**Mobile robot platform for teaching and research**

**Who and why**
- Technical colleges and university labs, buying class sets by tender. They need a wheeled indoor base with several open decks, on which students mount their own computers, sensors and loads.
- Students build, open and alter it with hand tools. Bids are compared on the figures below.

**Volume and maker**
- 400 a year.
- The maker is a small equipment firm with machining, printing, welding and sheet-metal shops. Suppliers offer castings, mouldings, extrusions, springs, coatings and circuit boards.

**Size and mass**
- Within 400 x 400 mm on the floor and 700 mm high; turns on the spot within a 500 mm circle.
- At most 7 kg without payload, so that one student can lift it.

**Duty**
- 10 kg payload on the top deck.
- 0.8 m/s on level floor, laden, at nominal battery voltage.
- Climbs a 1 in 12 access ramp, laden.
- A hand-operated stop halts it within 0.8 m, laden, without tipping.
- 12 V class supply; 2 hours at 20 W average. Battery charged in place, or changed without tools.
- Dry indoor floors, vinyl and short carpet.

**Sensing**
- Detects obstacles 0.15 to 0.7 m ahead over a 60 degree arc.
- Feels low obstacles across its full front width at 6 N or less. A broken sensor lead must read as a touch.

**Must accept**
- Bar-shaped depth camera, 0.5 to 0.7 m above the floor: up to 280 long and 60 deep, on a foot up to 80 wide and 35 high.
- Mini-ITX computer, 170 x 170, standard holes.
- Two hobby servos: case 20 x 40.7, holes 10 x 49.
- Six pairs of ultrasonic transducers looking all round: 35 apart, in grommets for 20 mm holes.
- Later additions: two rear distance sensors and four drop sensors.

---

**Ten kilograms on a high deck**

The payload decides the chassis. With 10 kg aboard and a robot of about 6 kg, I have 16 kg, or 157 N, to move. A 1 in 12 ramp takes 13 N of that, and I allow 5 N for rolling on carpet: 18 N in all.

Four fixed wheels, steered by skidding, are the first idea. Wheels large enough for the speed need a wheelbase of at least 150 mm. With a grip of 0.7, turning on the spot then drags 110 N sideways at a 75 mm lever, which is 8 N m, or 58 N of push at half a 284 mm track. That is three times the ramp's demand. Two driven wheels and a caster turn freely, and three points stand without rocking.

The gearmotors are bought: 12 V, 51:1, 146 rpm, 0.98 N m, with encoders. On 136 mm wheels they give 1.04 m/s at 12 V and 2 x 0.98 / 0.068 = 29 N. The ramp needs 0.61 N m a wheel. A 100 mm wheel would reach only 0.76 m/s, and a 200 mm wheel would leave 20 N against the 18.

An axle under the deck's middle turns most neatly, but then a centred load puts nothing on the caster, and the first touch of braking lifts it. I set the axle 54.5 mm forward. The load alone then lifts the caster at 9.81 x 54.5 / 357 = 1.5 m/s², and the robot's own low mass raises that to an estimated 1.8. Further forward, the wheels would eat into the ears that back the side bumpers' outer ends: only about 20 mm of plate is left there.

A 10 kg load on the top deck's front edge still tips the robot. With the robot's own 6 kg centred some 50 mm behind the axle, the common centre lies (10 x 105.5 - 6 x 50) / 16 = 47 mm ahead of it, and leaning adds about 25. Two turned nylon skids under the nose, 104 mm ahead of the axle, catch it there and in hard braking. The ramp's foot rises 9 mm under their front rims, so they hang 12 mm above the floor.

The caster is a bought 40 mm unit rated at 25 kg. It is 58 mm high while the base's top lies at 35, so it hangs from a folded steel bridge and reaches down through an opening in the base.

**The wheel's overhang**

Each wheel carries about 57 N at rest, and 78 N when braking has unloaded the caster. Its middle stands 34 mm out from the gearbox face, and the gearbox's two bearings are only 7 mm apart. The outer one sees 78 x 41.5 / 7 = 460 N. A separate axle bearing would relieve it but needs width and another coupling. Bearings of this size, 6 x 13 x 5, are rated at about 440 N static at most, so the overhang stays open: a gearbox with stronger bearings must be found, or the axle bearing must come in. An endurance test then follows.

The motor bracket must not add flex of its own. Its upright takes 78 N at 30 mm, or 2.3 N m, across a section that the 22.1 mm bore cuts to 28 mm wide. In folded 2 mm sheet that is about 126 MPa; in an 8 mm upright it is 8 MPa. So the brackets are sawn from 6061 profile, then milled and drilled.

The hubs are turned 6061. The wheel centres are moulded in glass-filled nylon with natural rubber moulded round them: 800 wheels a year justify the tools, and the rubber keys itself into the rim.

**Open decks, and posts that carry the wiring**

A moulded shell would hide the wiring and resist new holes. Flat decks on posts can be drilled, unscrewed and replaced. The four decks are 2 mm 5052 aluminium, laser cut and powder coated. Treat the top deck as a strip 280 mm deep over the 223 mm between posts: 98 N in its middle gives 5,460 N mm on 187 mm³, or 29 MPa against a yield of about 160, with under 2 mm of sag.

Solid steel posts of 16 x 8.5 mm would weigh 1.9 kg over their 1.8 m total length. Folded channels of 2 mm steel weigh about 0.8 kg, and the 1.1 kg saved keeps me under 7 kg. A tapped tab closes each end, so one M4 screw a deck holds each post. The front pair's open sides take the sensor leads.

Between the second and third decks, two bent steel frames do the posts' work and carry the side panels. Four of those panels face 25 degrees fore and aft of the sides. With a bracket at the front and one at the rear, they make the six ultrasonic positions. The other two panels, and the third deck, have servo openings.

The Mini-ITX pattern is in the second deck. That computer goes on tall spacers of the user's own over the controller: the cables there reach 194 mm above the floor, and the third deck's underside is at 261. The mast rises from the two upper decks and puts the camera's seats at 595 mm.

Nearly all the sheet parts share 2 mm stock and a 2 mm inside bend. Only the posts bend tighter, at 1 mm.

**Seeing, touching, stopping**

Five infrared rangers, good for 100 to 800 mm, stand 18 degrees apart on one arc. Braking at the controller's limit of 1 m/s² from full speed takes 1.04² / 2 = 0.54 m, inside their reach.

A single wrap-round bumper needs a long guide and jams when struck at one end. I use three short bars, each floating on two sleeves in wide holes. Two springs hold each bar out. Each has a rate of 0.27 N/mm and is squeezed 5 mm at rest and 9 mm at full stroke, so a pair gives 2.7 to 4.9 N. At rest a hook on the bar holds the microswitch pressed. A touch releases it, so a blow never reaches the switch, and a broken lead reads as a touch. After 4 mm a rubber strip meets the base's edge.

The bars reach from 17 to 56 mm above the floor. Bars that ended at 28 mm would pass over 11 mm more. Much deeper ones would strike the floor when the nose rests on its skids, for their face then sinks 12 x 135 / 110 = 15 mm. Struck at its lower edge, a bar starts to tip about its washers' upper rims at 2.7 x 7.5 / 35 = 0.6 N, so the depth doesn't raise the force.

The stop button cuts the motors' supply and puts a 4.7 ohm resistor across their rail. I estimate 1.5 m/s² at first. If the braking fell in step with speed, the stop would take 1.04² / 1.5 = 0.72 m; gear friction shortens that.

**Power and wiring**

The pack is three lithium cells in series, two abreast: 11.1 V x 5.2 Ah = 58 Wh, or 2.9 hours at 20 W. It lies low between axle and caster under two folded plates. Two thumb screws free the rear plate. A barrel socket on the rear panel charges the pack in place.

The controller is a four-layer board that limits each motor to 2.2 A. Motor leads rise between the motors to a rubber-edged slot at the front of the second deck; battery and switch leads use a second slot at the rear. No cable crosses a moving joint.

**Building it**

Skids, bumpers, caster, motor brackets, battery and sensor brackets go on the bare base, while it can be reached from all sides. Each motor swings in from inside and is screwed on from outside; hub and wheel follow. Rangers and lower posts come next. The second deck is fitted out on the bench with controller, frames and panels, then lowered on and plugged in. The third deck, top deck and mast head follow, all with hand tools.

**Against the brief**

The changes asked for below and under the wheel's overhang, first the wheels' brakes and the time-of-flight sensors, are not yet in the model that follows, and all hold up its release.

- **Size:** met, 327 x 360 x 635 mm. Turning on the spot, the main switch's lever sweeps a circle of about 450 mm, and the corners of the longest camera 492.
- **Mass:** about 6 kg by estimate, without the brakes and the new sensors; to be weighed with them.
- **Payload:** to be tested. The top deck bears it about its middle, but the base must also carry each wheel's push 81 mm outside the front posts, and its sag is still to be measured. A load centred on the front edge tips the robot onto its skids. At a rear corner it puts the common centre some 17 mm outside the line from wheel to caster, and nothing catches the robot there. At rest on level floor the load's centre must stay within 54.5 + 6 x 50 / 10 = 84 mm of the deck's middle, and braking at 1 m/s² leaves only about 84 x (1 - 1 / 1.8) = 37 mm toward the front; the buyer is still to be asked about such a limit, and without it the wheels and caster must stand wider. Their catch, there and in hard braking, and their 3 mm to spare at the ramp's foot are to be tested laden.
- **Speed:** not shown yet. At 11.1 V, 0.96 m/s less about 11 % for 5 N of rolling drag leaves 0.86, but that drag is a guess. To be timed laden; if it falls short, a faster gear is needed. Near 9 V it falls to about 0.7.
- **Ramp:** met for climbing. There is no parking brake, so the robot may creep when stopped on a slope. The stop button's braking also fades with speed: coming down the ramp, it balances the slope's 0.8 m/s² at 1.04 x 0.8 / 1.5 = 0.55 m/s, and only friction can stop the robot from there. On paper that misses the stop. A spring-applied brake on each wheel must take the resistor's place and grip whenever the robot stands or the motors' supply is cut; the 14 mm between the motors has no room for one, so its place, size and supply are still to be worked out. With the controller holding the descent to 0.5 m/s, the brakes must be worth at least 0.8 + 0.5² / 1.6 = 0.96 m/s² laden, and stay below the 1.5 that lifts the caster under a tall load. The stop on the ramp is then to be tested, laden and empty.
- **Stop:** to be tested. The caster should stay down with a low load. If the load's centre is 100 mm above the deck, the tipping limit falls to about 1.5 m/s² and no margin is left; the new brakes must restore one. Full reverse would brake harder, so the controller itself holds braking to 1 m/s², whatever the program asks. Coming down the ramp, that still asks 1 + 0.8 = 1.8 m/s² of the wheels. This leaves no margin even with a low load, and a tall load can bring the nose down on its skids. Downhill the controller must keep below 1.5 - 0.8 = 0.7 m/s²; how it senses the slope is to be worked out. A laden run into a wall at full speed will tip the robot. For walls that it sees, the controller must therefore allow only a speed from which 1 m/s² stops the robot short of them; the model has no such limit yet.
- **12 V class supply, run time, charging and battery change:** met on paper with the 11.1 V pack; run time to be tested.
- **Floors:** to be tested on vinyl and short carpet, for drag and tyre marks.
- **Ranging:** met for walls and wide furniture, with 72 degrees between the outer beams. Missed for thin things: at 0.7 m the beams are about 0.27 m apart, so a chair leg can stand between two. Time-of-flight sensors whose fields join over the 60 degrees, yet pass over the floor out to 0.7 m, must replace the rangers, after a trial on a chair leg.
- **Touch:** met on paper at 4.9 N above 17 mm, missed below, with gaps of about 6 mm between bars; the force is to be tested. The bars cover only 17 to 56 mm above the floor, so a table edge, or anything lower than 17 mm, is not felt, and their stroke cannot stop the robot from speed. What stands 12 to 17 mm high passes under the bars and strikes the skids, and at full speed that can tip the laden robot. The ramp's foot, 135 / 12 = 11 mm at their face, and the nose's 15 mm of sinking onto its skids leave little room for deeper bars. A soft lip must therefore hang from the bars to 12 mm and close their gaps, and the new sensors must see low things in time to brake. Whether anything under 12 mm must be felt is a question for the buyer, not yet answered.
- **Camera, computer, servos and ultrasonic pairs:** met.
- **Later sensors:** met, with two empty rear brackets and four slotted seats in the base.
- **Volume:** 400 a year suits laser, brake and machining; only the wheels need moulds.

design.py (build123d, millimetres) builds the pieces and their assembly, and ends with product, the parts list, where each made piece names the folder of its shop programs. Its other words: bodies: what moves as one, the first standing still; joins: how the copies of a body hold; joints: a tree, each at 0 in the pose drawn; holds_by: the pair that keeps a setting, or hand, or load; stops: copies that meet at the end of a range; couples: gears, screws, belts and cables; followers: pushed along until they touch; rolls: how it runs on the floor; springs: their two ends; cables: drawn only; order: each copy with the way it comes from, and how far; show: about six seconds of the product at work; along: threaded on before the wire is fixed; carries: the load of its use; yearly: how many are made in a year; spec: the ratings, loads, sizes and flows of such a product; drives: what moves each axis; tools: tool points with their payload; unit: two parts of one bought reducer or screw. Part 1 of 3:

FILE: design.py
"""HCR two driven wheels, a caster, three bumpers, four decks and a camera mast.
The nose points to -y, the robot's left is +x, and the decks' centre stands over the origin."""
import math

from build123d import *


# Sheet and holes
SHEET = 2
BEND = 2  # inside radius of every bend but those of the posts
KNEE = SHEET + BEND  # from a flange's outer face to where its neighbour is flat
MID = SHEET / 2
CORNER = 3
M2, M3, M4, M5, M6 = 2, 3, 4, 5, 6
CLEAR_M3, CLEAR_M4, CLEAR_M5 = 3.4, 4.5, 5.5
CLINCH_HOLE, CLINCH_BODY, CLINCH_SHANK = 5.4, (7.9, 2), 0.9  # self-clinching nut M4
SPARE_SMALL, SPARE_LARGE = 3.2, 5  # holes for the owner's own fittings
FOOT, FOOT_HOLE = 17, 10.5  # a bracket's foot and its screws, from the bracket's face

# Levels: the top face of each plate
LOWER_POST, RING_HEIGHT, UPPER_POST, FRONT_MAST_POST = 121, 103, 92, 194
REAR_MAST_POST = UPPER_POST + SHEET + FRONT_MAST_POST
BASE_Z = 35
DECK2_Z = BASE_Z + LOWER_POST + SHEET
DECK3_Z = DECK2_Z + RING_HEIGHT + SHEET
TOP_Z = DECK3_Z + UPPER_POST + SHEET
MAST_Z = TOP_Z + FRONT_MAST_POST + SHEET
RING_Z = DECK2_Z + RING_HEIGHT / 2

# Decks
DECK_R, DECK_FLAT, TOP_DECK_REAR = 160, 148, 120
TIE_SLOT, TIE_SLOT_AT = (5, 18), (142.5, 53.5)
CABLE_SLOT, FRONT_SLOT_Y, REAR_SLOT_Y = (96, 10), -100.5, 86.5
GUARD_WALL, GUARD_LIP = 1, 3  # edging in both slots
ITX_APART, ITX_FRONT_Y, ITX_SIDES = 157.48, -80, (154.94, 132.08)  # Mini-ITX board, its ports to the rear
DECK2_SPARE = [(-80, 24), (80, 24), (-80, 49)]
DECK3_SPARE = [(50, -124.5), (20, -145)]
DECK3_SPARE_REAR = 113.5
NOTCH_X, NOTCH_Y, NOTCH_WIDTH = 50, 131, 9
SERVO_WINDOW, SERVO_HOLES, SERVO_SLOT, SERVO_SLOTS_APART = (20.5, 41.5), (10, 49), (3, 23), 34  # standard hobby servo, case to 20 x 40.7
SERVO_Y = (0, -110)

# Base
AXLE_Y = -54.5
NOTCH_FACE, NOTCH_HALF, STEP_FACE, STEP_HALF = 128, 69.5, 116, 30
NOSE_X, NOSE_Y, NOSE_ANGLE = 55, -176, 17
LOBE_R, EAR_R, EAR_TIP_R = 9, 10, 6
EAR_SLOT_AT, CLIFF_SLOT, CLIFF_HOLES_APART = (141, -138), (13, 6), 30
TAIL_SLOT_R, TAIL_SLOT_ANGLE = 150, 58
BASE_SPARE_LARGE = [(-62, -25), (71, -25), (-63, 80), (70, 80), (-52, -18), (50, -18), (-52, 63), (65, -14), (65, 61)]
BASE_SPARE_SMALL = [(17, -93), (17, -135)]
OPENING, OPENING_Y, OPENING_R = (86, 78), 113, 10
SKID_AT, SKID_D, SKID_GAP, SKID_BORE, SKID_FLOOR = (56, -158), 20, 12, 9, 6  # the gap clears the foot of a 1 in 12 ramp by 3

# Posts: x, y and the way that the web faces, on the left side
POST_WIDTH, POST_DEPTH = 16, 8.5
POST_WEB, POST_BEND, POST_TAB_END, POST_SEAM = 8, 1, 7, 0.2
LOWER_POSTS = [(61, -110, -54), (91.5, 103, 48)]
UPPER_POSTS = [(111.5, -51, -55), (90, 101, -22)]
FRONT_MAST_POSTS = [(45, 94.5, -20)]
REAR_MAST_POSTS = [(30, 141.5, 90)]

# Sensor ring
RING_X, RING_HALF, RING_ANGLE, RING_FACET, RING_RETURN = 146, 38, 25, 75, 14
RING_PANEL_AT, RING_TAB_AT = 36.5, 41.5  # along a slanted facet
RING_TAB, RING_TAB_HOLE, RELIEF = (16, 15), 8, (2, 5)
RING_WINDOW = (50, 68)  # behind each panel
PANEL, PANEL_SCREWS = (61, 98), (40.5, 84)
SONAR_EYES, SONAR_HOLES, SONAR_SLOT = 35, (36, 41), (28, 6.5)
SONAR_BRACKET, SONAR_BRACKET_EYES = (61, 84), 52
SONAR_FOOT, SONAR_FOOT_HOLES = 22, (36, 14.5)
FRONT_SONAR_Y, REAR_SONAR_Y = -141, 125
GROMMET_HOLE, GROMMET_BORE, GROMMET_D, GROMMET_LIP = 20, 15, 25, 2

# Mast head
MAST_PLATE_FRONT, MAST_PLATE_REAR, MAST_PLATE_R = (70, 75), (49, 157), 15
CRADLE_Y, CRADLE_SCREWS = 118, 15
CRADLE_CHANNEL, CRADLE_DEPTH, CRADLE_SEAT, CRADLE_SPAN = 90, 36, 42, 196
PRONG_WIDTH, PRONG_HEIGHT, PRONGS_OUTSIDE = 15, 82, 66

# Infrared rangers (Sharp GP2Y0A21 outline) and their brackets
ARC_Y, ARC_FACET, ARC_ANGLE, ARC_HEIGHT, ARC_BAND = -152, 47, 18, 48, 25
ARC_LEG, ARC_LEG_AT = 31, -5  # a leg's width, and its middle from the facet's, outward
RANGER_HOLES, RANGER_BELOW_TOP = 37, 7
RANGER_BODY, RANGER_HOOD, RANGER_EAR, RANGER_PLUG = (29.5, 13, 6.3), (29.5, 8.4, 13.5), (44.5, 7.5, 1.5), (10, 6, 5)
REAR_BRACKET, REAR_BRACKET_AT, REAR_BRACKET_SCREWS = (60, 44), (128, 59, 30), 48

# Drive
WHEEL_D, WHEEL_WIDTH, TRACK = 136, 24, 284
AXLE_Z = WHEEL_D / 2
TREAD_ROWS, TREAD_PITS, TREAD_PITCH, PIT, PIT_DEPTH, PIT_DRAFT, SHOULDER_R = 5, 72, 4, (3.4, 2.6), 1, 30, 2
RIM_D, RIM_BORE, RIM_WIDTH, SPOKE_WIDTH, DRAFT = 88, 82, 23, 18, 1
BEAD_D, BEAD_WIDTH, BEAD_HOLE, BEAD_HOLES = 102, 3, 3, 12  # keys the tyre to the rim
EYE_D, EYE_AT, EYE_WALL, WINDOW_FROM, VENT_D, VENT_AT = 27.5, 27, 2.5, 22, 6.5, 15.8
CORE_PIN, CORE_PINS, CORE_FLOOR = 2.5, [(41, 16), (12, 24)], 2.5  # radius, and angle from an eye; on the inner side
BOSS_D, BOSS_LENGTH, WHEEL_BORE, WHEEL_FLATS = 24.5, 23, 18, 16
HUB_D, HUB_COLLAR, HUB_LENGTH, HUB_FLATS_LENGTH, HUB_PLAY = 22, 11.5, 34, 12, 0.2
HUB_NOSE_D, HUB_NOSE = 16, 7.5  # reaches into the bracket's bore, so the seat is three diameters long
HUB_BORE, HUB_PILOT, HUB_THREAD_DEPTH, SET_SCREW_AT, LEAD_IN = 6.02, 5.8, 13, 5.5, 0.5
WHEEL_WASHER = (6.6, 22, 2)
BRACKET_WIDTH, BRACKET_LENGTH, BRACKET_HEIGHT, BRACKET_UPRIGHT, BRACKET_FLOOR = 50, 54, 58, 8, 4
BRACKET_RIB, BRACKET_POCKET_R, BRACKET_BOLTS, BRACKET_BOLTS_AT, BRACKET_EDGE = (3, 10), 7.5, 30.5, 29.5, 1
MOTOR_FACE = STEP_FACE - BRACKET_UPRIGHT

# Gearmotor, along its shaft from the mounting face
MOTOR_D, GEARBOX_D, FLANGE_LENGTH, GEARBOX_LENGTH, CAN_LENGTH, CAP_LENGTH = 36, 31, 8, 30, 56, 15
PILOT_D, PILOT_LENGTH, PILOT_PLAY, PILOT_CHAMFER, MOTOR_PCD, MOTOR_THREAD_DEPTH = 22, 2, 0.1, 0.3, 28, 6
SHAFT_D, SHAFT_LENGTH, SHAFT_FLAT, SHAFT_FLAT_LENGTH = 6, 22, 2.5, 15
BEARING_D, BEARING_WIDTH, GEAR_START = 13, 5, 10
GEAR_MODULE, SUN_TEETH, RING_TEETH, PLANET_WIDTH, CARRIER_WIDTH, GEAR_PLAY = 0.65, 14, 38, 4, 2, 0.2
STAGE_RATIO = 1 + RING_TEETH / SUN_TEETH
STAGE = PLANET_WIDTH + CARRIER_WIDTH + GEAR_PLAY
CAN_WALL, CAN_END, ROTOR_D, ROTOR_LENGTH, ROTOR_SHAFT, AIR_GAP = 1.2, 3, 23, 28, 3.2, 0.5
CAN_BACK = GEARBOX_LENGTH + CAN_LENGTH
GEARBOX_SEAMS, SEAM, FLUX_RING_END, FLUX_RING_WALL, CRIMP = (15, 25), 0.4, 14, 0.4, (1, 4, 2)
ENCODER_SOCKET, ENCODER_SOCKET_OUT, BRUSH_TAG, BRUSH_TAGS_APART = (6, 5, 10), 1.5, (0.5, 2.8), 26
HUB_FACE = (TRACK - WHEEL_WIDTH) / 2 - HUB_COLLAR
HUB_BORE_DEPTH = MOTOR_FACE + SHAFT_LENGTH - HUB_FACE - LEAD_IN + (SHAFT_D - HUB_PILOT) / 2  # the shaft's chamfer stops the hub, so the tyre clears the base

# Caster and bridge
CASTER_Y, CASTER_D, CASTER_WIDTH, CASTER_CORE, CASTER_TRAIL, CASTER_HEIGHT = 115, 40, 18, 28, 16, 58
CASTER_PLATE, CASTER_BOLTS, CASTER_RACE, CASTER_RACE_HEIGHT, CASTER_FORK, CASTER_AXLE = (60, 44), (46, 31), 32, 8, 21, 5
BRIDGE_TOP, BRIDGE_LIP, BRIDGE_FEET, BRIDGE_BOLTS = (88, 56), 9, 124, (109, 32)
BRIDGE_HEIGHT = CASTER_HEIGHT + SHEET - BASE_Z

# Bumper: x along the base's edge, -y outward from it, z from the base's top
BAR_LENGTH, BAR_HEIGHT, BAR_TOP, BAR_FACE, BAR_FLANGE, PIN_APART, PIN_Z = 108, 39, 21, 14, 10, 74, 9.5
# The bar floats on two sleeves in wide holes. Its springs draw two washers against the carrier's back, and there its hook holds the switch pressed.
# Struck anywhere, it slides, or tips about a washer's rim: the hook leaves by 1.5 or more and the switch opens within 1.2. No blow reaches the switch
BUMPER_TRAVEL, TOP_TRAVEL = 4, 6  # until the buffer meets the base's edge, and the upper flange the carrier's lip
BUFFER = (100, BAR_FACE - SHEET - BUMPER_TRAVEL, 6)
HOOK_WIDTH, HOOK_FACE, HOOK_END, HOOK_PLAY = 6, 13.2, 7, 1.5
CARRIER_FACE = TOP_TRAVEL + BAR_FLANGE - BAR_FACE
SPRING_D, SPRING_WIRE, SPRING_COILS, SPRING_FREE = 9, 0.6, 7, 19
SPRING_FITTED = BAR_FACE - SHEET + CARRIER_FACE
SLEEVE, SLEEVE_HOLE, STOP_WASHER = (3.2, 6, SPRING_FITTED + SHEET), 7.5, (3.2, 15, 1.25)  # the bar can tip 22 degrees before a sleeve cocks, and is stopped at 17
BAR_SCREW, BAR_SINK = (M3, 25, 5.6, 2), 5.6  # thread, length, head and key
CARRIER_SPAN, CARRIER_SILL, CARRIER_FOOT, CARRIER_SCREWS, CARRIER_LIP = 90, (62, 11), (32, 18), (16, 11.5), (54, 22.5)
CARRIER_WINDOW, WING_TOP = (37, 17), 18
CARRIER_SETTING = 2  # slots in the carrier's foot set how far the hook presses the switch: 0.4 past its click
SEAT_THICKNESS, SEAT_FRONT, CARRIER_WASHER = 4, 1, (4.3, 9, 0.8)  # the washers keep the screws' tips under the switch
SW_CASE, SW_BELOW, SW_PITCH, SW_HOLE = (19.8, 10.2, 6.4), 2.9, 9.5, 2.35  # subminiature microswitch
SW_HINGE, SW_LEVER, SW_PLUNGER = (-8.6, 7.6), (16, 0.3, 3.6), -2.5
SW_LIFT, SW_HELD = 12.5, 3.5  # the lever's angle when free and when held; it clicks at 5 and bottoms at 2
SW_TABS, SW_TAB = (-8, 0.8, 8), (0.5, 6.4, 3.2)

# Switch panel: x, and how far below deck 2
SWITCH_PANEL, SWITCH_PANEL_Y, SWITCH_PANEL_SCREWS, SWITCH_PANEL_R = (60, 83), 142.5, 50, 6
LAMP_AT, TOGGLE_AT, BUTTON_AT, SOCKET_AT, PANEL_SPARE_AT = (0, 22), (16, 41), (-15.5, 41), (0, 60), (20, 76)
LAMP_D, TOGGLE_D, BUTTON_D, SOCKET_D, PANEL_PLAY = 10, 12, 16, 12, 0.5
LAMP_LENGTH, BUTTON_LENGTH, TAG_LENGTH, TAGS_APART = 20, 24, 6, 6
LAMP_NUT, TOGGLE_NUT, BUTTON_NUT = (LAMP_D, 12, 2), (TOGGLE_D, 14, 2), (BUTTON_D, 19, 2.5)
SOCKET_LENGTH, SOCKET_FLATS, SOCKET_FLANGE, SOCKET_MOUTH, SOCKET_PIN = 14, 11, (13.8, 2), (6.3, 10), 2.45  # takes a 5.5 x 2.5 barrel plug
SOCKET_TAG, SOCKET_TAGS_APART, SOCKET_NUT = (2.2, 0.4, 4.5), 4, (14, 4.3)
TOGGLE_CASE, TOGGLE_BUSH, TOGGLE_PIVOT, TOGGLE_LEVER, TOGGLE_TILT = (17.5, 29, 20), 12, 7.8, 18.7, 13
BUTTON_CAP, BUTTON_TRAVEL, BUTTON_TAGS_APART = 13, 2.5, 5

# Battery, fuse and controller
PACK, PACK_Y, PACK_R, PACK_PLAY, PAD = (56, 70, 38), 19, 9, 0.5, 4  # the plates are set against the pack's ends in their screws' play
PACK_PLUG, PACK_PLUG_AT, PACK_PLUG_PITCH = (14, 13, 5), (-10, 12), 4
PACK_PLATE_EAR, PACK_PLATE_TOP, PACK_SCREWS = 14, 20, 30
THUMB_HEAD, THUMB_COLLAR, THUMB_LENGTH, THUMB_GROOVES = (16, 3.5), (8, 9.5), 8, 46  # two free the rear plate, and the pack comes out at the side
PACK_TOP = PAD + PACK[2]
FUSE_BODY, FUSE_TAB, FUSE_AT = (28, 12, 16), (14, 12, 2), (50, 63)
BOARD, BOARD_Y, BOARD_HOLES, BOARD_HOLE, STANDOFF = (90, 110, 1.6), -3, (80, 100), 3.2, 15
BOARD_Z = DECK2_Z + STANDOFF
# Sockets on the controller, from its middle
POWER_TERMINAL, STOP_TERMINAL, MOTOR_TERMINAL, TERMINAL_PITCH = (15, 49), (BUTTON_AT[0], 49), (39, -36), 5.08
RANGER_SOCKETS, ENCODER_SOCKET_AT = [(x, -50) for x in range(-9, 32, 10)], (27.5, -41)
BUMPER_SOCKETS, SOCKET_PITCH = [(x, -41) for x in (-4, 6, 16)], 2
LAMP_SOCKET, LAMP_PITCH, CHARGE_SOCKET, CHARGE_PITCH = (-2, 26), 2.5, (30, 41), 3.96

# Wiring: outside diameters and ways. The sensors' leads rise inside the two front posts and the motors' between the motors, all to the front slot;
# those of the pack and the switch panel take the rear slot
POWER_WIRE, MOTOR_WIRE, SIGNAL_WIRE, SENSOR_CABLE = 2.2, 1.8, 1.2, 2
LOOM_UNDER, LOOM_TOP, LOOM_STEP, SLOT_ROWS = DECK2_Z - 10, BOARD_Z + 20, 2.2, (FRONT_SLOT_Y - 2, FRONT_SLOT_Y + 2)
POST_ENTRY, POST_LANE, POST_CLIMB = (-5, 21), 4, 25  # before a post's open side, and inside it
MOTOR_LANES, PACK_LANES, BESIDE_PACK_Z = (16.5, 12.5), (62, 66), BASE_Z + 45
FUSE_RISE_Y, BEHIND_SWITCHES_Y = 74, 103
BUMPER_WAY, BUMPER_LEAD_Z = (36, 24, 46), (14.8, 16.1)  # to the window along the bumper, and behind it before and after the window

BOTTOM = (Align.CENTER, Align.CENTER, Align.MIN)
TOP = (Align.CENTER, Align.CENTER, Align.MAX)
SIDES = (-1, 1)  # right, left


def way(angle, length=1):
    return Vector(length * math.cos(math.radians(angle)), length * math.sin(math.radians(angle)), 0)


def both(points):
    return [(side * x, y) for x, y, *_ in points for side in SIDES]


def grid(apart, x=0, y=0):
    return [(x + i * apart[0] / 2, y + j * apart[1] / 2) for j in SIDES for i in SIDES]


def plan(places):
    return [(p.position.X, p.position.Y) for p in places]


def upright(at, angle):
    """A bracket's place: its face, which is its own -y side, looks along angle."""
    return Location(at, (0, 0, angle + 90))


def facing(at, angle):
    """A panel's place: its z looks along angle and its y is up."""
    return Plane(at, x_dir=way(angle + 90), z_dir=way(angle)).location


def posts(rows, z):
    return [Location((side * x, y, z), (0, 0, 90 - side * (90 - angle))) for x, y, angle in rows for side in SIDES]


def ring_facet(side, along):
    """A place on the ring frame's outside: side 0 is the middle facet, -1 and 1 are the slanted ones."""
    slant = way(90 + RING_ANGLE, along)
    return facing((abs(side) * slant.X, side * (RING_HALF + slant.Y), 0), side * RING_ANGLE)


def arc_corner(k):
    """The k-th corner of the ranger arc to the left of the middle facet, from that facet's middle."""
    return sum((way(i * ARC_ANGLE, ARC_FACET) for i in range(1, k + 1)), Vector(ARC_FACET / 2, 0, 0))


def arc_facet(k):
    middle = arc_corner(abs(k)) - way(abs(k) * ARC_ANGLE, ARC_FACET / 2)
    return upright((math.copysign(middle.X, k), middle.Y, 0), k * ARC_ANGLE - 90)


UNDER = Rot(180, 0, 0)  # a screw that comes from below
ON_FACE = Plane.XZ.location  # a part on a bracket's face
RINGS = [Location((side * RING_X, 0, RING_Z), (0, 0, 90 - side * 90)) for side in SIDES]
SIDE_PANELS = [ring * ring_facet(0, 0) for ring in RINGS]
SONAR_PANELS = [ring * ring_facet(side, RING_PANEL_AT) for ring in RINGS for side in SIDES]
RING_TABS = [ring_facet(side, RING_TAB_AT) for side in (-1, 0, 1)]
RING_SEATS = [ring_facet(side, RING_PANEL_AT) for side in (-1, 0, 1)]
RING_SCREWS = plan(ring * tab * Pos(0, 0, -RING_TAB_HOLE) for ring in RINGS for tab in RING_TABS)
SONAR_BRACKETS = [upright((0, FRONT_SONAR_Y, DECK2_Z), -90), upright((0, REAR_SONAR_Y, DECK2_Z), 90)]
SONAR_FEET = [b * Pos(side * SONAR_FOOT_HOLES[0] / 2, SONAR_FOOT_HOLES[1], 0) for b in SONAR_BRACKETS for side in SIDES]
ARC = Pos(0, ARC_Y, BASE_Z)
ARC_LEGS = [arc_facet(k) * Pos(math.copysign(1, k) * ARC_LEG_AT, 0, 0) for k in (-2, -1, 1, 2)]
RANGER_SEATS = [arc_facet(k) * Pos(0, 0, ARC_HEIGHT - RANGER_BELOW_TOP) * ON_FACE for k in range(-2, 3)]
RANGERS = [ARC * seat for seat in RANGER_SEATS]
REAR_BRACKETS = [upright((side * REAR_BRACKET_AT[0], REAR_BRACKET_AT[1], BASE_Z), 90 - side * (90 - REAR_BRACKET_AT[2])) for side in SIDES]
PACK_PLATES = [upright((0, PACK_Y + side * PACK[1] / 2, BASE_Z), -side * 90) for side in SIDES]
PACK_FEET = [p * Pos(side * PACK_SCREWS / 2, FOOT_HOLE, 0) for p in PACK_PLATES for side in SIDES]  # the front plate's, then the rear one's
BATTERY = Pos(0, PACK_Y, BASE_Z + PAD)
FUSE = upright((*FUSE_AT, BASE_Z), 0)
BASE_FEET = ([ARC * leg * Pos(0, FOOT_HOLE, 0) for leg in ARC_LEGS]
             + [b * Pos(side * REAR_BRACKET_SCREWS / 2, FOOT_HOLE, 0) for b in REAR_BRACKETS for side in SIDES]
             + PACK_FEET[:2] + [FUSE])
FLANK = Vector(NOSE_X, NOSE_Y, BASE_Z) + way(NOSE_ANGLE, NOSE_X)
BUMPERS = [upright((k * FLANK.X, FLANK.Y if k else NOSE_Y, BASE_Z), k * NOSE_ANGLE - 90) for k in (-1, 0, 1)]
CARRIER_HOLES = [Pos(side * CARRIER_SCREWS[0] / 2, CARRIER_SCREWS[1]) for side in SIDES]
BUMPER_FEET = [b * hole for b in BUMPERS for hole in CARRIER_HOLES]
GUIDES = [b * Pos(side * PIN_APART / 2, CARRIER_FACE, PIN_Z) * ON_FACE for b in BUMPERS for side in SIDES]
SW_TIP = Vector(SW_HINGE) + way(SW_HELD, SW_LEVER[0]) + way(SW_HELD + 90, SW_LEVER[1] / 2)
SWITCH_AT = Pos(-SW_TIP.X, HOOK_FACE - SW_TIP.Y)  # the lever's tip at the hook's middle
SWITCH_HOLES = [SWITCH_AT * Pos(side * SW_PITCH / 2, 0) for side in SIDES]
SWITCHES = [b * SWITCH_AT * Pos(0, 0, SHEET + SEAT_THICKNESS) for b in BUMPERS]
LEVER_HELD = Location((*SW_HINGE, 0), (0, 0, SW_HELD - SW_LIFT)) * Pos(*SW_HINGE).inverse()
MOTOR_BRACKETS = [Location((side * STEP_FACE, AXLE_Y, BASE_Z), (0, 0, 90 - side * 90)) for side in SIDES]
MOTORS = [facing((side * MOTOR_FACE, AXLE_Y, AXLE_Z), 90 - side * 90) for side in SIDES]
MOTOR_HOLES = [way(45 + 90 * k, MOTOR_PCD / 2) for k in range(4)]
WHEELS = [m * Pos(0, 0, TRACK / 2 - MOTOR_FACE) for m in MOTORS]
HUBS = [m * Pos(0, 0, HUB_FACE - MOTOR_FACE) for m in MOTORS]
# One set screw on the shaft's flat, and one a quarter turn on that takes up the bore's play: its place on the hub's axis, and how far out its tip is
SET_SCREWS = [(facing((0, 0, SET_SCREW_AT), 90), SHAFT_FLAT), (facing((0, 0, SET_SCREW_AT), 0), SHAFT_D / 2)]
BRACKET_FEET = [p for side in SIDES for p in grid((BRACKET_BOLTS, BRACKET_BOLTS), side * (STEP_FACE - BRACKET_BOLTS_AT), AXLE_Y)]
CASTER = Pos(0, CASTER_Y, CASTER_HEIGHT)
# Each M5 bolt: x, y, the face under its head, the face under its washer
BOLTS = ([(x, y, CASTER_HEIGHT - SHEET, CASTER_HEIGHT + SHEET) for x, y in grid(CASTER_BOLTS, 0, CASTER_Y)]
         + [(x, y, BASE_Z - SHEET, BASE_Z + SHEET) for x, y in grid(BRIDGE_BOLTS, 0, CASTER_Y)]
         + [(x, y, BASE_Z - SHEET, BASE_Z + BRACKET_FLOOR) for x, y in BRACKET_FEET])
SWITCH_PANEL_PLACE = Pos(0, SWITCH_PANEL_Y, DECK2_Z - SHEET) * UNDER
SWITCH_PANEL_FEET = both([(SWITCH_PANEL_SCREWS / 2, SWITCH_PANEL_Y - FOOT_HOLE)])
LAMP, TOGGLE, BUTTON, SOCKET = [SWITCH_PANEL_PLACE * ON_FACE * Pos(*at) for at in (LAMP_AT, TOGGLE_AT, BUTTON_AT, SOCKET_AT)]
ITX_HOLES = [(side * ITX_APART / 2, ITX_FRONT_Y + y) for side, length in zip(SIDES, ITX_SIDES) for y in (0, length)]
BOARD_FEET = grid(BOARD_HOLES, 0, BOARD_Y)
SKID_FEET = both([SKID_AT])
CRADLE_FEET = grid((CRADLE_SCREWS, CRADLE_SCREWS), 0, CRADLE_Y)


# ---------------------------------------------------------------- sketches that several pieces share

def bent(*line, radius=BEND):
    """The section of a sheet whose middle runs through the points of line, with its bends rounded."""
    points = [Vector(*p) for p in line]
    sides = [(b - a).normalized().rotate(Axis.Z, 90) for a, b in zip(points, points[1:])]
    mitres = [(m + n) * (MID / (1 + m.dot(n))) for m, n in zip([sides[0], *sides], [*sides, sides[-1]])]
    with BuildSketch() as section:
        Polygon(*[p - m for p, m in zip(points, mitres)], *[p + m for p, m in zip(points, mitres)][::-1], align=None)
        for point, mitre, before, after in zip(points[1:], mitres[1:], sides, sides[1:]):
            inward = mitre * math.copysign(1, before.cross(after).Z)
            fillet(section.vertices().sort_by_distance(point + inward)[0], radius)
            fillet(section.vertices().sort_by_distance(point - inward)[0], radius + SHEET)
    return section.sketch


def angle_section(height, foot):
    """A bracket seen along x: its face on y = 0, its foot on z = 0."""
    return Plane.YZ * bent((MID, height), (MID, MID), (foot, MID))


def deck_outline():
    with BuildSketch() as outline:
        Circle(DECK_R)
        Rectangle(2 * DECK_FLAT, 2 * DECK_R + 2, mode=Mode.INTERSECT)
    return outline.sketch


def servo_opening():
    with BuildSketch() as opening:
        RectangleRounded(*SERVO_WINDOW, MID)
        with GridLocations(*SERVO_HOLES, 2, 2):
            Circle(SPARE_SMALL / 2)
        with GridLocations(SERVO_SLOTS_APART, 0, 2, 1):
            RectangleRounded(*SERVO_SLOT, MID)
    return opening.sketch


def sonar_opening():
    with BuildSketch() as opening:
        with GridLocations(SONAR_EYES, 0, 2, 1):
            Circle(GROMMET_HOLE / 2)
        with GridLocations(*SONAR_HOLES, 2, 2):
            Circle(SPARE_SMALL / 2)
    return opening.sketch


# ---------------------------------------------------------------- plates

def make_base():
    ear_y = NOSE_Y + (DECK_R - NOSE_X) * math.tan(math.radians(NOSE_ANGLE))
    with BuildPart() as base:
        with BuildSketch() as outline:
            Circle(DECK_R)
            with Locations((0, AXLE_Y + NOTCH_HALF)):
                Rectangle(3 * DECK_R, 2 * DECK_R, align=(Align.CENTER, Align.MAX), mode=Mode.SUBTRACT)
            fillet(outline.vertices().group_by(Axis.Y)[0], LOBE_R)
            with Locations((0, AXLE_Y)):  # the waist between the wheels, stepped in at the motor brackets
                Rectangle(2 * NOTCH_FACE, 2 * NOTCH_HALF)
                with GridLocations(2 * NOTCH_FACE, 0, 2, 1):
                    Rectangle(2 * (NOTCH_FACE - STEP_FACE), 2 * STEP_HALF, mode=Mode.SUBTRACT)
            Polygon((-DECK_R, AXLE_Y - NOTCH_HALF), (-DECK_R, ear_y), (-NOSE_X, NOSE_Y), (NOSE_X, NOSE_Y), (DECK_R, ear_y), (DECK_R, AXLE_Y - NOTCH_HALF), align=None)
            for y, radius in ((AXLE_Y - NOTCH_HALF, EAR_R), (ear_y, EAR_TIP_R)):
                fillet([outline.vertices().sort_by_distance((side * DECK_R, y, 0))[0] for side in SIDES], radius)
            with Locations((0, OPENING_Y)):
                RectangleRounded(*OPENING, OPENING_R, mode=Mode.SUBTRACT)
            tail = [upright(way(a, TAIL_SLOT_R), a) for a in (TAIL_SLOT_ANGLE, 180 - TAIL_SLOT_ANGLE)]
            with Locations(*tail, *[Pos(*p) for p in both([EAR_SLOT_AT])]):  # seats for four drop sensors
                RectangleRounded(*CLIFF_SLOT, MID, mode=Mode.SUBTRACT)
                with GridLocations(CLIFF_HOLES_APART, 0, 2, 1):
                    Circle(SPARE_SMALL / 2, mode=Mode.SUBTRACT)
        extrude(amount=SHEET)
        with Locations(*BRACKET_FEET, *grid(BRIDGE_BOLTS, 0, CASTER_Y)):
            Hole(CLEAR_M5 / 2)
        with Locations(*both(LOWER_POSTS), *plan(BASE_FEET), *plan(BUMPER_FEET), *SKID_FEET):
            Hole(CLEAR_M4 / 2)
        with Locations(*plan(PACK_FEET[2:])):
            Hole(CLINCH_HOLE / 2)
        with Locations(*BASE_SPARE_LARGE):
            Hole(SPARE_LARGE / 2)
        with Locations(*both(BASE_SPARE_SMALL)):
            Hole(SPARE_SMALL / 2)
    return base.part


def make_deck_2():
    with BuildPart() as deck:
        with BuildSketch():
            add(deck_outline())
            with Locations((0, FRONT_SLOT_Y), (0, REAR_SLOT_Y)):
                SlotOverall(*CABLE_SLOT, mode=Mode.SUBTRACT)
        extrude(amount=SHEET)
        with Locations(*both(LOWER_POSTS), *RING_SCREWS, *plan(SONAR_FEET), *SWITCH_PANEL_FEET):
            Hole(CLEAR_M4 / 2)
        with Locations(*BOARD_FEET, *ITX_HOLES):
            Hole(CLEAR_M3 / 2)
        with Locations(*DECK2_SPARE):
            Hole(SPARE_SMALL / 2)
    return deck.part


def make_deck_3():
    with BuildPart() as deck:
        with BuildSketch() as outline:
            add(deck_outline())
            with Locations((NOTCH_X, NOTCH_Y)):  # for the camera's lead
                RectangleRounded(NOTCH_WIDTH, DECK_R, CORNER, align=(Align.CENTER, Align.MIN), mode=Mode.SUBTRACT)
            fillet(outline.vertices().sort_by_distance((NOTCH_X, DECK_R, 0))[:2], CORNER)
            with GridLocations(2 * TIE_SLOT_AT[0], 2 * TIE_SLOT_AT[1], 2, 2):
                RectangleRounded(*TIE_SLOT, MID, mode=Mode.SUBTRACT)
            for y in SERVO_Y:
                add(Pos(0, y) * servo_opening(), mode=Mode.SUBTRACT)
        extrude(amount=SHEET)
        with Locations(*RING_SCREWS, *both(UPPER_POSTS), *both(REAR_MAST_POSTS)):
            Hole(CLEAR_M4 / 2)
        with Locations(*both(DECK3_SPARE), (0, DECK3_SPARE_REAR)):
            Hole(SPARE_SMALL / 2)
    return deck.part


def make_top_deck():
    with BuildPart() as deck:
        with BuildSketch():
            add(deck_outline())
            with Locations((0, TOP_DECK_REAR)):
                Rectangle(2 * DECK_R, DECK_R, align=(Align.CENTER, Align.MIN), mode=Mode.SUBTRACT)
            with GridLocations(2 * TIE_SLOT_AT[0], 2 * TIE_SLOT_AT[1], 2, 2):
                RectangleRounded(*TIE_SLOT, MID, mode=Mode.SUBTRACT)
        extrude(amount=SHEET)
        with Locations(*both(UPPER_POSTS), *both(FRONT_MAST_POSTS)):
            Hole(CLEAR_M4 / 2)
    return deck.part


def make_mast_plate():
    with BuildPart() as plate:
        with BuildSketch() as outline:
            Polygon(*both([MAST_PLATE_FRONT]), *both([MAST_PLATE_REAR])[::-1], align=None)
            fillet(outline.vertices(), MAST_PLATE_R)
        extrude(amount=SHEET)
        with Locations(*both(FRONT_MAST_POSTS), *both(REAR_MAST_POSTS), *CRADLE_FEET):
            Hole(CLEAR_M4 / 2)
    return plate.part


def make_cradle():
    wall, seat, end, prong = CRADLE_CHANNEL / 2 - MID, CRADLE_SEAT - MID, CRADLE_SPAN / 2, PRONGS_OUTSIDE / 2 - MID
    with BuildPart() as cradle:
        extrude(Plane.XZ * bent((-end, seat), (-wall, seat), (-wall, MID), (wall, MID), (wall, seat), (end, seat)), CRADLE_DEPTH / 2, both=True)
        fork = bent((-prong, PRONG_HEIGHT), (-prong, seat), (prong, seat), (prong, PRONG_HEIGHT))
        for side in SIDES:
            extrude(Plane.YZ.offset(side * (end - PRONG_WIDTH / 2)) * fork, PRONG_WIDTH / 2, both=True)
        fillet(cradle.edges().filter_by(Axis.Y).group_by(Axis.Z)[-1], PRONG_WIDTH / 2 - 0.5)
        with GridLocations(CRADLE_SCREWS, CRADLE_SCREWS, 2, 2):
            Hole(CLEAR_M4 / 2)
    return cradle.part


# ---------------------------------------------------------------- posts and sensor ring

def post(length):
    """A channel with a tapped tab folded over each end; the screws lie on z. The flanks stand on the tabs and are TIG-welded to them."""
    web, flank, knee = POST_WEB - MID, POST_WIDTH / 2 - MID, SHEET + POST_BEND
    relief = POST_WEB - knee - 0.5
    with BuildPart() as channel:
        section = bent((POST_WEB - POST_DEPTH, -flank), (web, -flank), (web, flank), (POST_WEB - POST_DEPTH, flank), radius=POST_BEND)
        extrude(Pos(0, 0, knee) * section, length - 2 * knee)
        with BuildSketch(Plane.XY.offset(SHEET + POST_SEAM)):
            with Locations(*[(relief, side * flank) for side in SIDES]):
                Rectangle(relief + POST_DEPTH - POST_WEB, SHEET, align=(Align.MAX, Align.CENTER))
        extrude(amount=length - 2 * (SHEET + POST_SEAM))
        necks = bent((0, MID), (web, MID), (web, length - MID), (0, length - MID), radius=POST_BEND)
        extrude(Plane.XZ * necks, POST_WIDTH / 2 - knee, both=True)
        with BuildSketch(Plane.XY, Plane.XY.offset(length - SHEET)) as tab:
            with Locations((-POST_TAB_END, 0)):
                Rectangle(POST_TAB_END + relief, POST_WIDTH, align=(Align.MIN, Align.CENTER))
            fillet(tab.vertices().group_by(Axis.X)[0], MID)
        extrude(amount=SHEET)
        Hole(M4 / 2)
    return channel.part


def make_lower_post():
    return post(LOWER_POST)


def make_upper_post():
    return post(UPPER_POST)


def make_front_mast_post():
    return post(FRONT_MAST_POST)


def make_rear_mast_post():
    return post(REAR_MAST_POST)


def make_ring_frame():
    knee = Vector(-MID, RING_HALF - MID * math.tan(math.radians(RING_ANGLE / 2)))
    end = Vector(0, RING_HALF) + way(90 + RING_ANGLE, RING_FACET - MID) - way(RING_ANGLE, MID)
    half = [(p.X, p.Y) for p in (knee, end, end - way(RING_ANGLE, RING_RETURN - MID))]
    rim = RING_HEIGHT / 2
    with BuildPart() as frame:
        extrude(bent(*[(x, -y) for x, y in half[::-1]], *half), rim - 0.2, both=True)  # the decks seat on the tabs
        with BuildSketch(*[Plane(p) for p in RING_TABS]):  # reliefs beside the tabs
            with GridLocations(0, RING_HEIGHT, 1, 2):
                RectangleRounded(RING_TAB[0] + 2 * RELIEF[0], 2 * RELIEF[1], MID)
        extrude(amount=-SHEET, mode=Mode.SUBTRACT)
        tabs = bent((RING_TAB[1], MID - rim), (MID, MID - rim), (MID, rim - MID), (RING_TAB[1], rim - MID))
        for place in RING_TABS:
            extrude(place * Rot(0, 90, 0) * tabs, RING_TAB[0] / 2, both=True)
        with BuildSketch(*[Plane(p) for p in RING_SEATS]):
            RectangleRounded(*RING_WINDOW, CORNER)
            with GridLocations(*PANEL_SCREWS, 2, 2):
                Circle(M4 / 2)
        extrude(amount=-SHEET, mode=Mode.SUBTRACT)
        with BuildSketch(*[Plane(p) for p in RING_SEATS[::2]]):  # room for the grommets' lips
            with GridLocations(SONAR_EYES, 0, 2, 1):
                Circle(GROMMET_D / 2 + 0.5)
        extrude(amount=-SHEET, mode=Mode.SUBTRACT)
        with Locations(*plan(tab * Pos(0, 0, -RING_TAB_HOLE) for tab in RING_TABS)):
            Hole(M4 / 2)
    return frame.part


def make_sonar_panel():
    with BuildPart() as panel:
        with BuildSketch():
            RectangleRounded(*PANEL, CORNER)
            add(sonar_opening(), mode=Mode.SUBTRACT)
            with Locations((0, -SONAR_HOLES[1] / 2)):
                RectangleRounded(*SONAR_SLOT, MID, mode=Mode.SUBTRACT)
        extrude(amount=SHEET)
        with GridLocations(*PANEL_SCREWS, 2, 2):
            Hole(CLEAR_M4 / 2)
    return panel.part


def make_side_panel():
    with BuildPart() as panel:
        with BuildSketch():
            RectangleRounded(*PANEL, CORNER)
            add(servo_opening(), mode=Mode.SUBTRACT)
        extrude(amount=SHEET)
        with GridLocations(*PANEL_SCREWS, 2, 2):
            Hole(CLEAR_M4 / 2)
    return panel.part


def make_sonar_bracket():
    with BuildPart() as bracket:
        extrude(angle_section(SONAR_BRACKET[1], SONAR_FOOT), SONAR_BRACKET[0] / 2, both=True)
        fillet(bracket.edges().filter_by(Axis.Y).group_by(Axis.Z)[-1] + bracket.edges().filter_by(Axis.Z).group_by(Axis.Y)[-1], CORNER)
        extrude(Plane.XZ * Pos(0, SONAR_BRACKET_EYES) * sonar_opening(), -SHEET, mode=Mode.SUBTRACT)
        with Locations(*both([(SONAR_FOOT_HOLES[0] / 2, SONAR_FOOT_HOLES[1])])):
            Hole(CLEAR_M4 / 2)
    return bracket.part


# ---------------------------------------------------------------- brackets on the base

def make_front_ranger_bracket():
    inward = [way(90 + ARC_ANGLE * k, MID / math.cos(math.radians(ARC_ANGLE / 2))) for k in (0.5, 1.5)] + [way(90 + 2 * ARC_ANGLE, MID)]
    half = [tuple(arc_corner(k) + inward[k])[:2] for k in range(3)]
    with BuildPart() as bracket:
        extrude(Pos(0, 0, ARC_HEIGHT) * bent(*[(-x, y) for x, y in half[::-1]], *half), -ARC_BAND)
        for leg in ARC_LEGS:
            extrude(leg * angle_section(ARC_HEIGHT, FOOT), ARC_LEG / 2, both=True)
        with Locations(*[leg * Pos(0, FOOT_HOLE, 0) for leg in ARC_LEGS]):
            Hole(CLEAR_M4 / 2)
        with BuildSketch(*[Plane(seat) for seat in RANGER_SEATS]):
            with GridLocations(RANGER_HOLES, 0, 2, 1):
                Circle(CLEAR_M3 / 2)
        extrude(amount=-SHEET, mode=Mode.SUBTRACT)
    return bracket.part


def make_rear_ranger_bracket():
    with BuildPart() as bracket:
        extrude(angle_section(REAR_BRACKET[1], FOOT), REAR_BRACKET[0] / 2, both=True)
        fillet(bracket.edges().filter_by(Axis.Y).group_by(Axis.Z)[-1] + bracket.edges().filter_by(Axis.Z).group_by(Axis.Y)[-1], CORNER)
        with Locations(*both([(REAR_BRACKET_SCREWS / 2, FOOT_HOLE)])):
            Hole(CLEAR_M4 / 2)
        with Locations(*[ON_FACE * Pos(*p) for p in both([(RANGER_HOLES / 2, REAR_BRACKET[1] - RANGER_BELOW_TOP)])]):
            Hole(CLEAR_M3 / 2)
    return bracket.part


def make_switch_panel():
    with BuildPart() as panel:
        extrude(angle_section(SWITCH_PANEL[1], FOOT), SWITCH_PANEL[0] / 2, both=True)
        fillet(panel.edges().filter_by(Axis.Y).group_by(Axis.Z)[-1], SWITCH_PANEL_R)
        fillet(panel.edges().filter_by(Axis.Z).group_by(Axis.Y)[-1], CORNER)
        with Locations(*both([(SWITCH_PANEL_SCREWS / 2, FOOT_HOLE)])):
            Hole(CLEAR_M4 / 2)
        with BuildSketch(Plane.XZ):
            for at, d in ((LAMP_AT, LAMP_D), (TOGGLE_AT, TOGGLE_D), (BUTTON_AT, BUTTON_D), (SOCKET_AT, SOCKET_D)):
                with Locations(at):
                    Circle((d + PANEL_PLAY) / 2)
            with Locations(*both([PANEL_SPARE_AT])):
                Circle(CLEAR_M4 / 2)
        extrude(amount=-SHEET, mode=Mode.SUBTRACT)
    return panel.part


def make_battery_plate():
    """Holds one end of the pack, which lies on its -y side: a foot, a flange over the pack and an ear at each side."""
    flank, top = PACK[0] / 2 + PACK_PLAY + MID, PACK_TOP + MID
    with BuildPart() as plate:
        extrude(Plane.YZ * bent((-PACK_PLATE_TOP, top), (MID, top), (MID, MID), (FOOT, MID)), flank - MID - BEND - SHEET, both=True)
        ears = bent((-flank, -PACK_PLATE_EAR), (-flank, MID), (flank, MID), (flank, -PACK_PLATE_EAR))
        extrude(Pos(0, 0, PAD + PACK_R) * ears, PACK[2] - 2 * PACK_R)
        with Locations(*both([(PACK_SCREWS / 2, FOOT_HOLE)])):
            Hole(CLEAR_M4 / 2)
    return plate.part


def make_caster_bridge():
    wall, top, lip = BRIDGE_TOP[0] / 2 - MID, BRIDGE_HEIGHT - MID, BRIDGE_TOP[1] / 2 - MID
    with BuildPart() as bridge:
        hat = bent((-BRIDGE_FEET / 2, MID), (-wall, MID), (-wall, top), (wall, top), (wall, MID), (BRIDGE_FEET / 2, MID))
        extrude(Plane.XZ * hat, BRIDGE_TOP[1] / 2 - KNEE, both=True)
        tips = bridge.edges().filter_by(Axis.Z).group_by(Axis.X)
        fillet(tips[0] + tips[-1], 2 * CORNER)
        lips = bent((-lip, BRIDGE_HEIGHT - BRIDGE_LIP), (-lip, top), (lip, top), (lip, BRIDGE_HEIGHT - BRIDGE_LIP))
        extrude(Plane.YZ * lips, BRIDGE_TOP[0] / 2 - KNEE, both=True)
        with Locations(*grid(BRIDGE_BOLTS), *grid(CASTER_BOLTS)):
            Hole(CLEAR_M5 / 2)
    return bridge.part


def make_skid():
    """Hangs under the base, its top on z = 0; the screw's head sits deep inside, clear of the floor."""
    with BuildPart() as skid:
        Cylinder(SKID_D / 2, BASE_Z - SHEET - SKID_GAP, align=TOP)
        fillet(skid.edges().group_by(Axis.Z)[0], CORNER)
        Hole(CLEAR_M4 / 2)
        with Locations((0, 0, -SKID_FLOOR)):
            Cylinder(SKID_BORE / 2, BASE_Z, align=TOP, mode=Mode.SUBTRACT)
    return skid.part


# ---------------------------------------------------------------- bumper

def make_bumper_bar():
    """A channel that is open to the rear; a tongue runs back from its upper flange and hooks down behind the switch's lever."""
    face, edge, top, bottom = MID - BAR_FACE, BAR_FLANGE - BAR_FACE, BAR_TOP - MID, BAR_TOP - BAR_HEIGHT + MID
    with BuildPart() as bar:
        extrude(Plane.YZ * bent((edge, bottom), (face, bottom), (face, top), (edge, top)), BAR_LENGTH / 2, both=True)
        fillet(bar.edges().filter_by(Axis.Z).group_by(Axis.Y)[-1], BEND)
        extrude(Plane.YZ * bent((edge, top), (HOOK_FACE + MID, top), (HOOK_FACE + MID, HOOK_END)), HOOK_WIDTH / 2, both=True)
        with Locations(*[Pos(x, -BAR_FACE, z) * ON_FACE for x, z in both([(PIN_APART / 2, PIN_Z)])]):
            CounterSinkHole(SLEEVE[0] / 2, BAR_SINK / 2, SHEET, 90)
    return bar.part


def make_bumper_carrier():
    """A foot, and to each side of the switch's window a leg with a wing for a sleeve and a lip that stops the bar's upper flange."""
    face, low = Plane.XZ.offset(-CARRIER_FACE), (Align.CENTER, Align.MIN)
    with BuildPart() as carrier:
        with BuildSketch(face):
            with Locations((0, SHEET)):
                RectangleRounded(CARRIER_SPAN, WING_TOP - SHEET, BEND, align=low)
                RectangleRounded(CARRIER_LIP[0], CARRIER_LIP[1] - SHEET, MID, align=low)
            Rectangle(CARRIER_SILL[0], 2 * KNEE, mode=Mode.SUBTRACT)
            with GridLocations(CARRIER_SILL[0] + RELIEF[0], 0, 2, 1):
                SlotOverall(2 * RELIEF[1], RELIEF[0], 90, mode=Mode.SUBTRACT)
            Rectangle(HOOK_WIDTH + 2 * HOOK_PLAY, 2 * BAR_HEIGHT, mode=Mode.SUBTRACT)
            with Locations(*both([(PIN_APART / 2, PIN_Z)])):
                Circle(SLEEVE_HOLE / 2, mode=Mode.SUBTRACT)
        extrude(amount=-SHEET)
        extrude(Pos(0, CARRIER_FACE, 0) * angle_section(2 * KNEE, CARRIER_SILL[1] - CARRIER_FACE), CARRIER_SILL[0] / 2, both=True)
        with BuildSketch(face):
            RectangleRounded(CARRIER_WINDOW[0], 2 * CARRIER_WINDOW[1], MID)
        extrude(amount=-KNEE, mode=Mode.SUBTRACT)
        with BuildSketch():
            with Locations((0, CARRIER_FACE + KNEE)):
                RectangleRounded(CARRIER_FOOT[0], CARRIER_FOOT[1] - CARRIER_FACE - KNEE, CORNER, align=low)
        extrude(amount=SHEET)
        with BuildSketch():
            with Locations(*CARRIER_HOLES):
                SlotCenterToCenter(CARRIER_SETTING, CLEAR_M4, 90)
        extrude(amount=SHEET, mode=Mode.SUBTRACT)
    return carrier.part


def make_switch_seat():
    """Carries the switch, and is the nut of the two screws that clamp the carrier's foot."""
    with BuildPart() as seat:
        with BuildSketch():
            with Locations((0, SEAT_FRONT)):
                RectangleRounded(CARRIER_FOOT[0], CARRIER_FOOT[1] - SEAT_FRONT, CORNER, align=(Align.CENTER, Align.MIN))
            with Locations((0, HOOK_FACE - HOOK_PLAY)):  # the hook dips in here when the bar tips
                RectangleRounded(HOOK_WIDTH + CARRIER_SETTING, CARRIER_FOOT[1], MID, align=(Align.CENTER, Align.MIN), mode=Mode.SUBTRACT)
        extrude(amount=SEAT_THICKNESS)
        with Locations(*CARRIER_HOLES):
            Hole(M4 / 2)
        with Locations(*SWITCH_HOLES):
            Hole(M2 / 2)
    return seat.part


def make_bumper_buffer():
    with BuildPart() as buffer:
        with Locations((0, -BUMPER_TRAVEL, -BUFFER[2] / 2)):  # level with the base's edge
            Box(*BUFFER, align=(Align.CENTER, Align.MAX, Align.MIN))
    return buffer.part


def make_bumper_spring():
    with BuildPart() as spring:
        Cylinder(SPRING_D / 2, SPRING_FITTED, align=BOTTOM)
        Hole(SPRING_D / 2 - SPRING_WIRE)
    return spring.part


# ---------------------------------------------------------------- drive

BRACKET_PROFILE = [(-BRACKET_LENGTH, 0), (-BRACKET_EDGE, 0), (0, BRACKET_EDGE), (0, BRACKET_HEIGHT - BRACKET_EDGE), (-BRACKET_EDGE, BRACKET_HEIGHT),
                   (BRACKET_EDGE - BRACKET_UPRIGHT, BRACKET_HEIGHT), (-BRACKET_UPRIGHT, BRACKET_HEIGHT - BRACKET_EDGE),
                   (-BRACKET_UPRIGHT, BRACKET_RIB[1]), (-BRACKET_LENGTH, BRACKET_RIB[1])]

def make_motor_bracket():
    with BuildPart() as bracket:
        with BuildSketch(Plane.XZ):
            Polygon(*BRACKET_PROFILE, align=None)
        extrude(amount=BRACKET_WIDTH / 2, both=True)
        with BuildSketch(Plane.XY.offset(BRACKET_FLOOR)):  # the pocket between the two ribs
            with Locations((-BRACKET_UPRIGHT, 0)):
                RectangleRounded(2 * BRACKET_LENGTH, BRACKET_WIDTH - 2 * BRACKET_RIB[0], BRACKET_POCKET_R, align=(Align.MAX, Align.CENTER))
        extrude(amount=BRACKET_RIB[1], mode=Mode.SUBTRACT)
        with Locations(*grid((BRACKET_BOLTS, BRACKET_BOLTS), -BRACKET_BOLTS_AT)):
            Hole(CLEAR_M5 / 2)
        with Locations(facing((-BRACKET_UPRIGHT, 0, AXLE_Z - BASE_Z), 180)):
            CounterSinkHole((PILOT_D + PILOT_PLAY) / 2, (PILOT_D + PILOT_PLAY) / 2 + PILOT_CHAMFER, BRACKET_UPRIGHT, 90)
            with Locations(*MOTOR_HOLES):
                Hole(CLEAR_M3 / 2, BRACKET_UPRIGHT)
    return bracket.part


def make_hub():
    spigot, core, pilot = (WHEEL_BORE - HUB_PLAY) / 2, (M6 - 1) / 2, HUB_PILOT / 2
    with BuildPart() as hub:
        with BuildSketch(Plane.XZ):
            Polygon((HUB_BORE / 2 + LEAD_IN, -HUB_NOSE), (HUB_NOSE_D / 2 - LEAD_IN, -HUB_NOSE), (HUB_NOSE_D / 2, LEAD_IN - HUB_NOSE), (HUB_NOSE_D / 2, 0),
                    (HUB_D / 2 - LEAD_IN, 0), (HUB_D / 2, LEAD_IN), (HUB_D / 2, HUB_COLLAR), (spigot, HUB_COLLAR),
                    (spigot, HUB_LENGTH - LEAD_IN), (spigot - LEAD_IN, HUB_LENGTH), (M6 / 2 + LEAD_IN, HUB_LENGTH), (M6 / 2, HUB_LENGTH - LEAD_IN),
                    (M6 / 2, HUB_LENGTH - HUB_THREAD_DEPTH), (core, HUB_LENGTH - HUB_THREAD_DEPTH), (core, HUB_BORE_DEPTH + 1 + 0.6 * (pilot - core)),
                    (pilot, HUB_BORE_DEPTH + 1), (pilot, HUB_BORE_DEPTH), (HUB_BORE / 2, HUB_BORE_DEPTH), (HUB_BORE / 2, LEAD_IN - HUB_NOSE), align=None)
        revolve(axis=Axis.Z)
        with BuildSketch(Plane.XY.offset(HUB_LENGTH)):  # two flats drive the wheel
            Rectangle(HUB_D, HUB_D)
            Rectangle(HUB_D, WHEEL_FLATS - HUB_PLAY, mode=Mode.SUBTRACT)
        extrude(amount=-HUB_FLATS_LENGTH, mode=Mode.SUBTRACT)
        with Locations(*[place for place, reach in SET_SCREWS]):
            Cylinder(M4 / 2, HUB_D, align=BOTTOM, mode=Mode.SUBTRACT)
    return hub.part


WHEEL_STEP = HUB_LENGTH - HUB_COLLAR - HUB_FLATS_LENGTH + 0.5 - WHEEL_WIDTH / 2  # where the bore's flats begin


def wheel_openings():
    """Four round eyes, and between them four windows and four small holes."""
    with BuildSketch() as openings:
        Circle(RIM_BORE / 2)
        Circle(WINDOW_FROM, mode=Mode.SUBTRACT)
        with PolarLocations(EYE_AT, 4, 45):
            Circle(EYE_D / 2 + EYE_WALL, mode=Mode.SUBTRACT)
        fillet(openings.vertices(), 1.5)
        with PolarLocations(EYE_AT, 4, 45):
            Circle(EYE_D / 2)
        with PolarLocations(VENT_AT, 4):
            Circle(VENT_D / 2)
    return openings.sketch


def make_wheel_centre():
    """Parted on z = 0; the outer side is +z."""
    lean, inner, outer = math.tan(math.radians(DRAFT)), -WHEEL_WIDTH / 2, BOSS_LENGTH - WHEEL_WIDTH / 2
    half = [(BOSS_D / 2, SPOKE_WIDTH / 2), (RIM_BORE / 2 + 0.4, SPOKE_WIDTH / 2), (RIM_BORE / 2 + 0.6, RIM_WIDTH / 2), (RIM_D / 2, RIM_WIDTH / 2),
            (RIM_D / 2 + lean * RIM_WIDTH / 2, BEAD_WIDTH / 2), (BEAD_D / 2 - 0.1, BEAD_WIDTH / 2)]
    with BuildPart() as centre:
        with BuildSketch(Plane.XZ):
            Polygon((0, inner), (BOSS_D / 2 - 0.2, inner), *[(r, -z) for r, z in half], (BEAD_D / 2, 0), *half[::-1], (BOSS_D / 2 - 0.2, outer), (0, outer), align=None)
        revolve(axis=Axis.Z)
        for opening in wheel_openings().faces():
            extrude(opening, RIM_WIDTH / 2, both=True, taper=-DRAFT, mode=Mode.SUBTRACT)
        with PolarLocations((RIM_D + BEAD_D) / 4, BEAD_HOLES, 15):
            Hole(BEAD_HOLE / 2)
        with BuildSketch(Plane.XY.offset(SPOKE_WIDTH / 2 - CORE_FLOOR)):  # cores out the walls where they meet
            with Locations(*[way(45 + 90 * k + side * angle, radius) for radius, angle in CORE_PINS for k in range(4) for side in SIDES]):
                Circle(CORE_PIN / 2)
        extrude(amount=-WHEEL_WIDTH, taper=-DRAFT / 2, mode=Mode.SUBTRACT)
        with BuildSketch(Plane.XY.offset(WHEEL_STEP)):
            Circle(WHEEL_BORE / 2)
        extrude(amount=inner - WHEEL_STEP, taper=-DRAFT / 2, mode=Mode.SUBTRACT)
        with BuildSketch(Plane.XY.offset(WHEEL_STEP)):
            Circle(WHEEL_BORE / 2)
            Rectangle(BOSS_D, WHEEL_FLATS, mode=Mode.INTERSECT)
        extrude(amount=outer - WHEEL_STEP, taper=-DRAFT / 2, mode=Mode.SUBTRACT)
    return centre.part


def make_tyre():
    lean = math.tan(math.radians(DRAFT))
    seat = [(RIM_D / 2, WHEEL_WIDTH / 2), (RIM_D / 2, RIM_WIDTH / 2), (RIM_D / 2 + lean * RIM_WIDTH / 2, BEAD_WIDTH / 2), (BEAD_D / 2 - 0.1, BEAD_WIDTH / 2)]
    with BuildPart() as pit:
        with BuildSketch(Plane.YZ.offset(WHEEL_D / 2 - PIT_DEPTH)):
            Rectangle(*[side - 2 * PIT_DEPTH * math.tan(math.radians(PIT_DRAFT)) for side in PIT])
        extrude(amount=PIT_DEPTH + 0.1, taper=-PIT_DRAFT)
    with BuildPart() as tyre:
        with BuildSketch(Plane.XZ) as section:
            Polygon(*seat, (BEAD_D / 2, 0), *[(r, -z) for r, z in seat[::-1]], (WHEEL_D / 2, -WHEEL_WIDTH / 2), (WHEEL_D / 2, WHEEL_WIDTH / 2), align=None)
            fillet(section.vertices().group_by(Axis.X)[-1], SHOULDER_R)
        revolve(axis=Axis.Z)
        with PolarLocations((RIM_D + BEAD_D) / 4, BEAD_HOLES, 15):  # rubber that runs through the bead's holes
            Cylinder(BEAD_HOLE / 2, BEAD_WIDTH)
        with Locations(*[Location((0, 0, (row - (TREAD_ROWS - 1) / 2) * TREAD_PITCH), (0, 0, (k + 0.25 + row % 2 / 2) * 360 / TREAD_PITS))
                         for row in range(TREAD_ROWS) for k in range(TREAD_PITS)]):
            add(pit.part, mode=Mode.SUBTRACT)
    return tyre.part


def make_controller():
    with BuildPart() as board:
        with BuildSketch():
            RectangleRounded(*BOARD[:2], CORNER)
        extrude(amount=BOARD[2])
        with GridLocations(*BOARD_HOLES, 2, 2):
            Hole(BOARD_HOLE / 2)
    return board.part


# ---------------------------------------------------------------- bought: gearmotor (the shaft points along +z from the mounting face)

def make_gearbox():
    with BuildPart() as box:
        Cylinder(MOTOR_D / 2, FLANGE_LENGTH, align=TOP)
        Cylinder(GEARBOX_D / 2, GEARBOX_LENGTH, align=TOP)
        Cylinder(PILOT_D / 2, PILOT_LENGTH, align=BOTTOM)
        chamfer(box.edges().filter_by(GeomType.CIRCLE).group_by(Axis.Z)[-1], LEAD_IN)
        Hole(BEARING_D / 2)
        with BuildSketch(*[Plane.XY.offset(-z) for z in GEARBOX_SEAMS]):  # the ring gear between its two end plates
            Circle(GEARBOX_D / 2)
            Circle(GEARBOX_D / 2 - SEAM, mode=Mode.SUBTRACT)
        extrude(amount=SEAM, mode=Mode.SUBTRACT)
        with Locations((0, 0, -GEAR_START)):  # the ring gear, at its pitch circle
            Cylinder(GEAR_MODULE * RING_TEETH / 2, GEARBOX_LENGTH, align=TOP, mode=Mode.SUBTRACT)
        with Locations(*MOTOR_HOLES):
            Cylinder(M3 / 2, MOTOR_THREAD_DEPTH, align=TOP, mode=Mode.SUBTRACT)
    return box.part
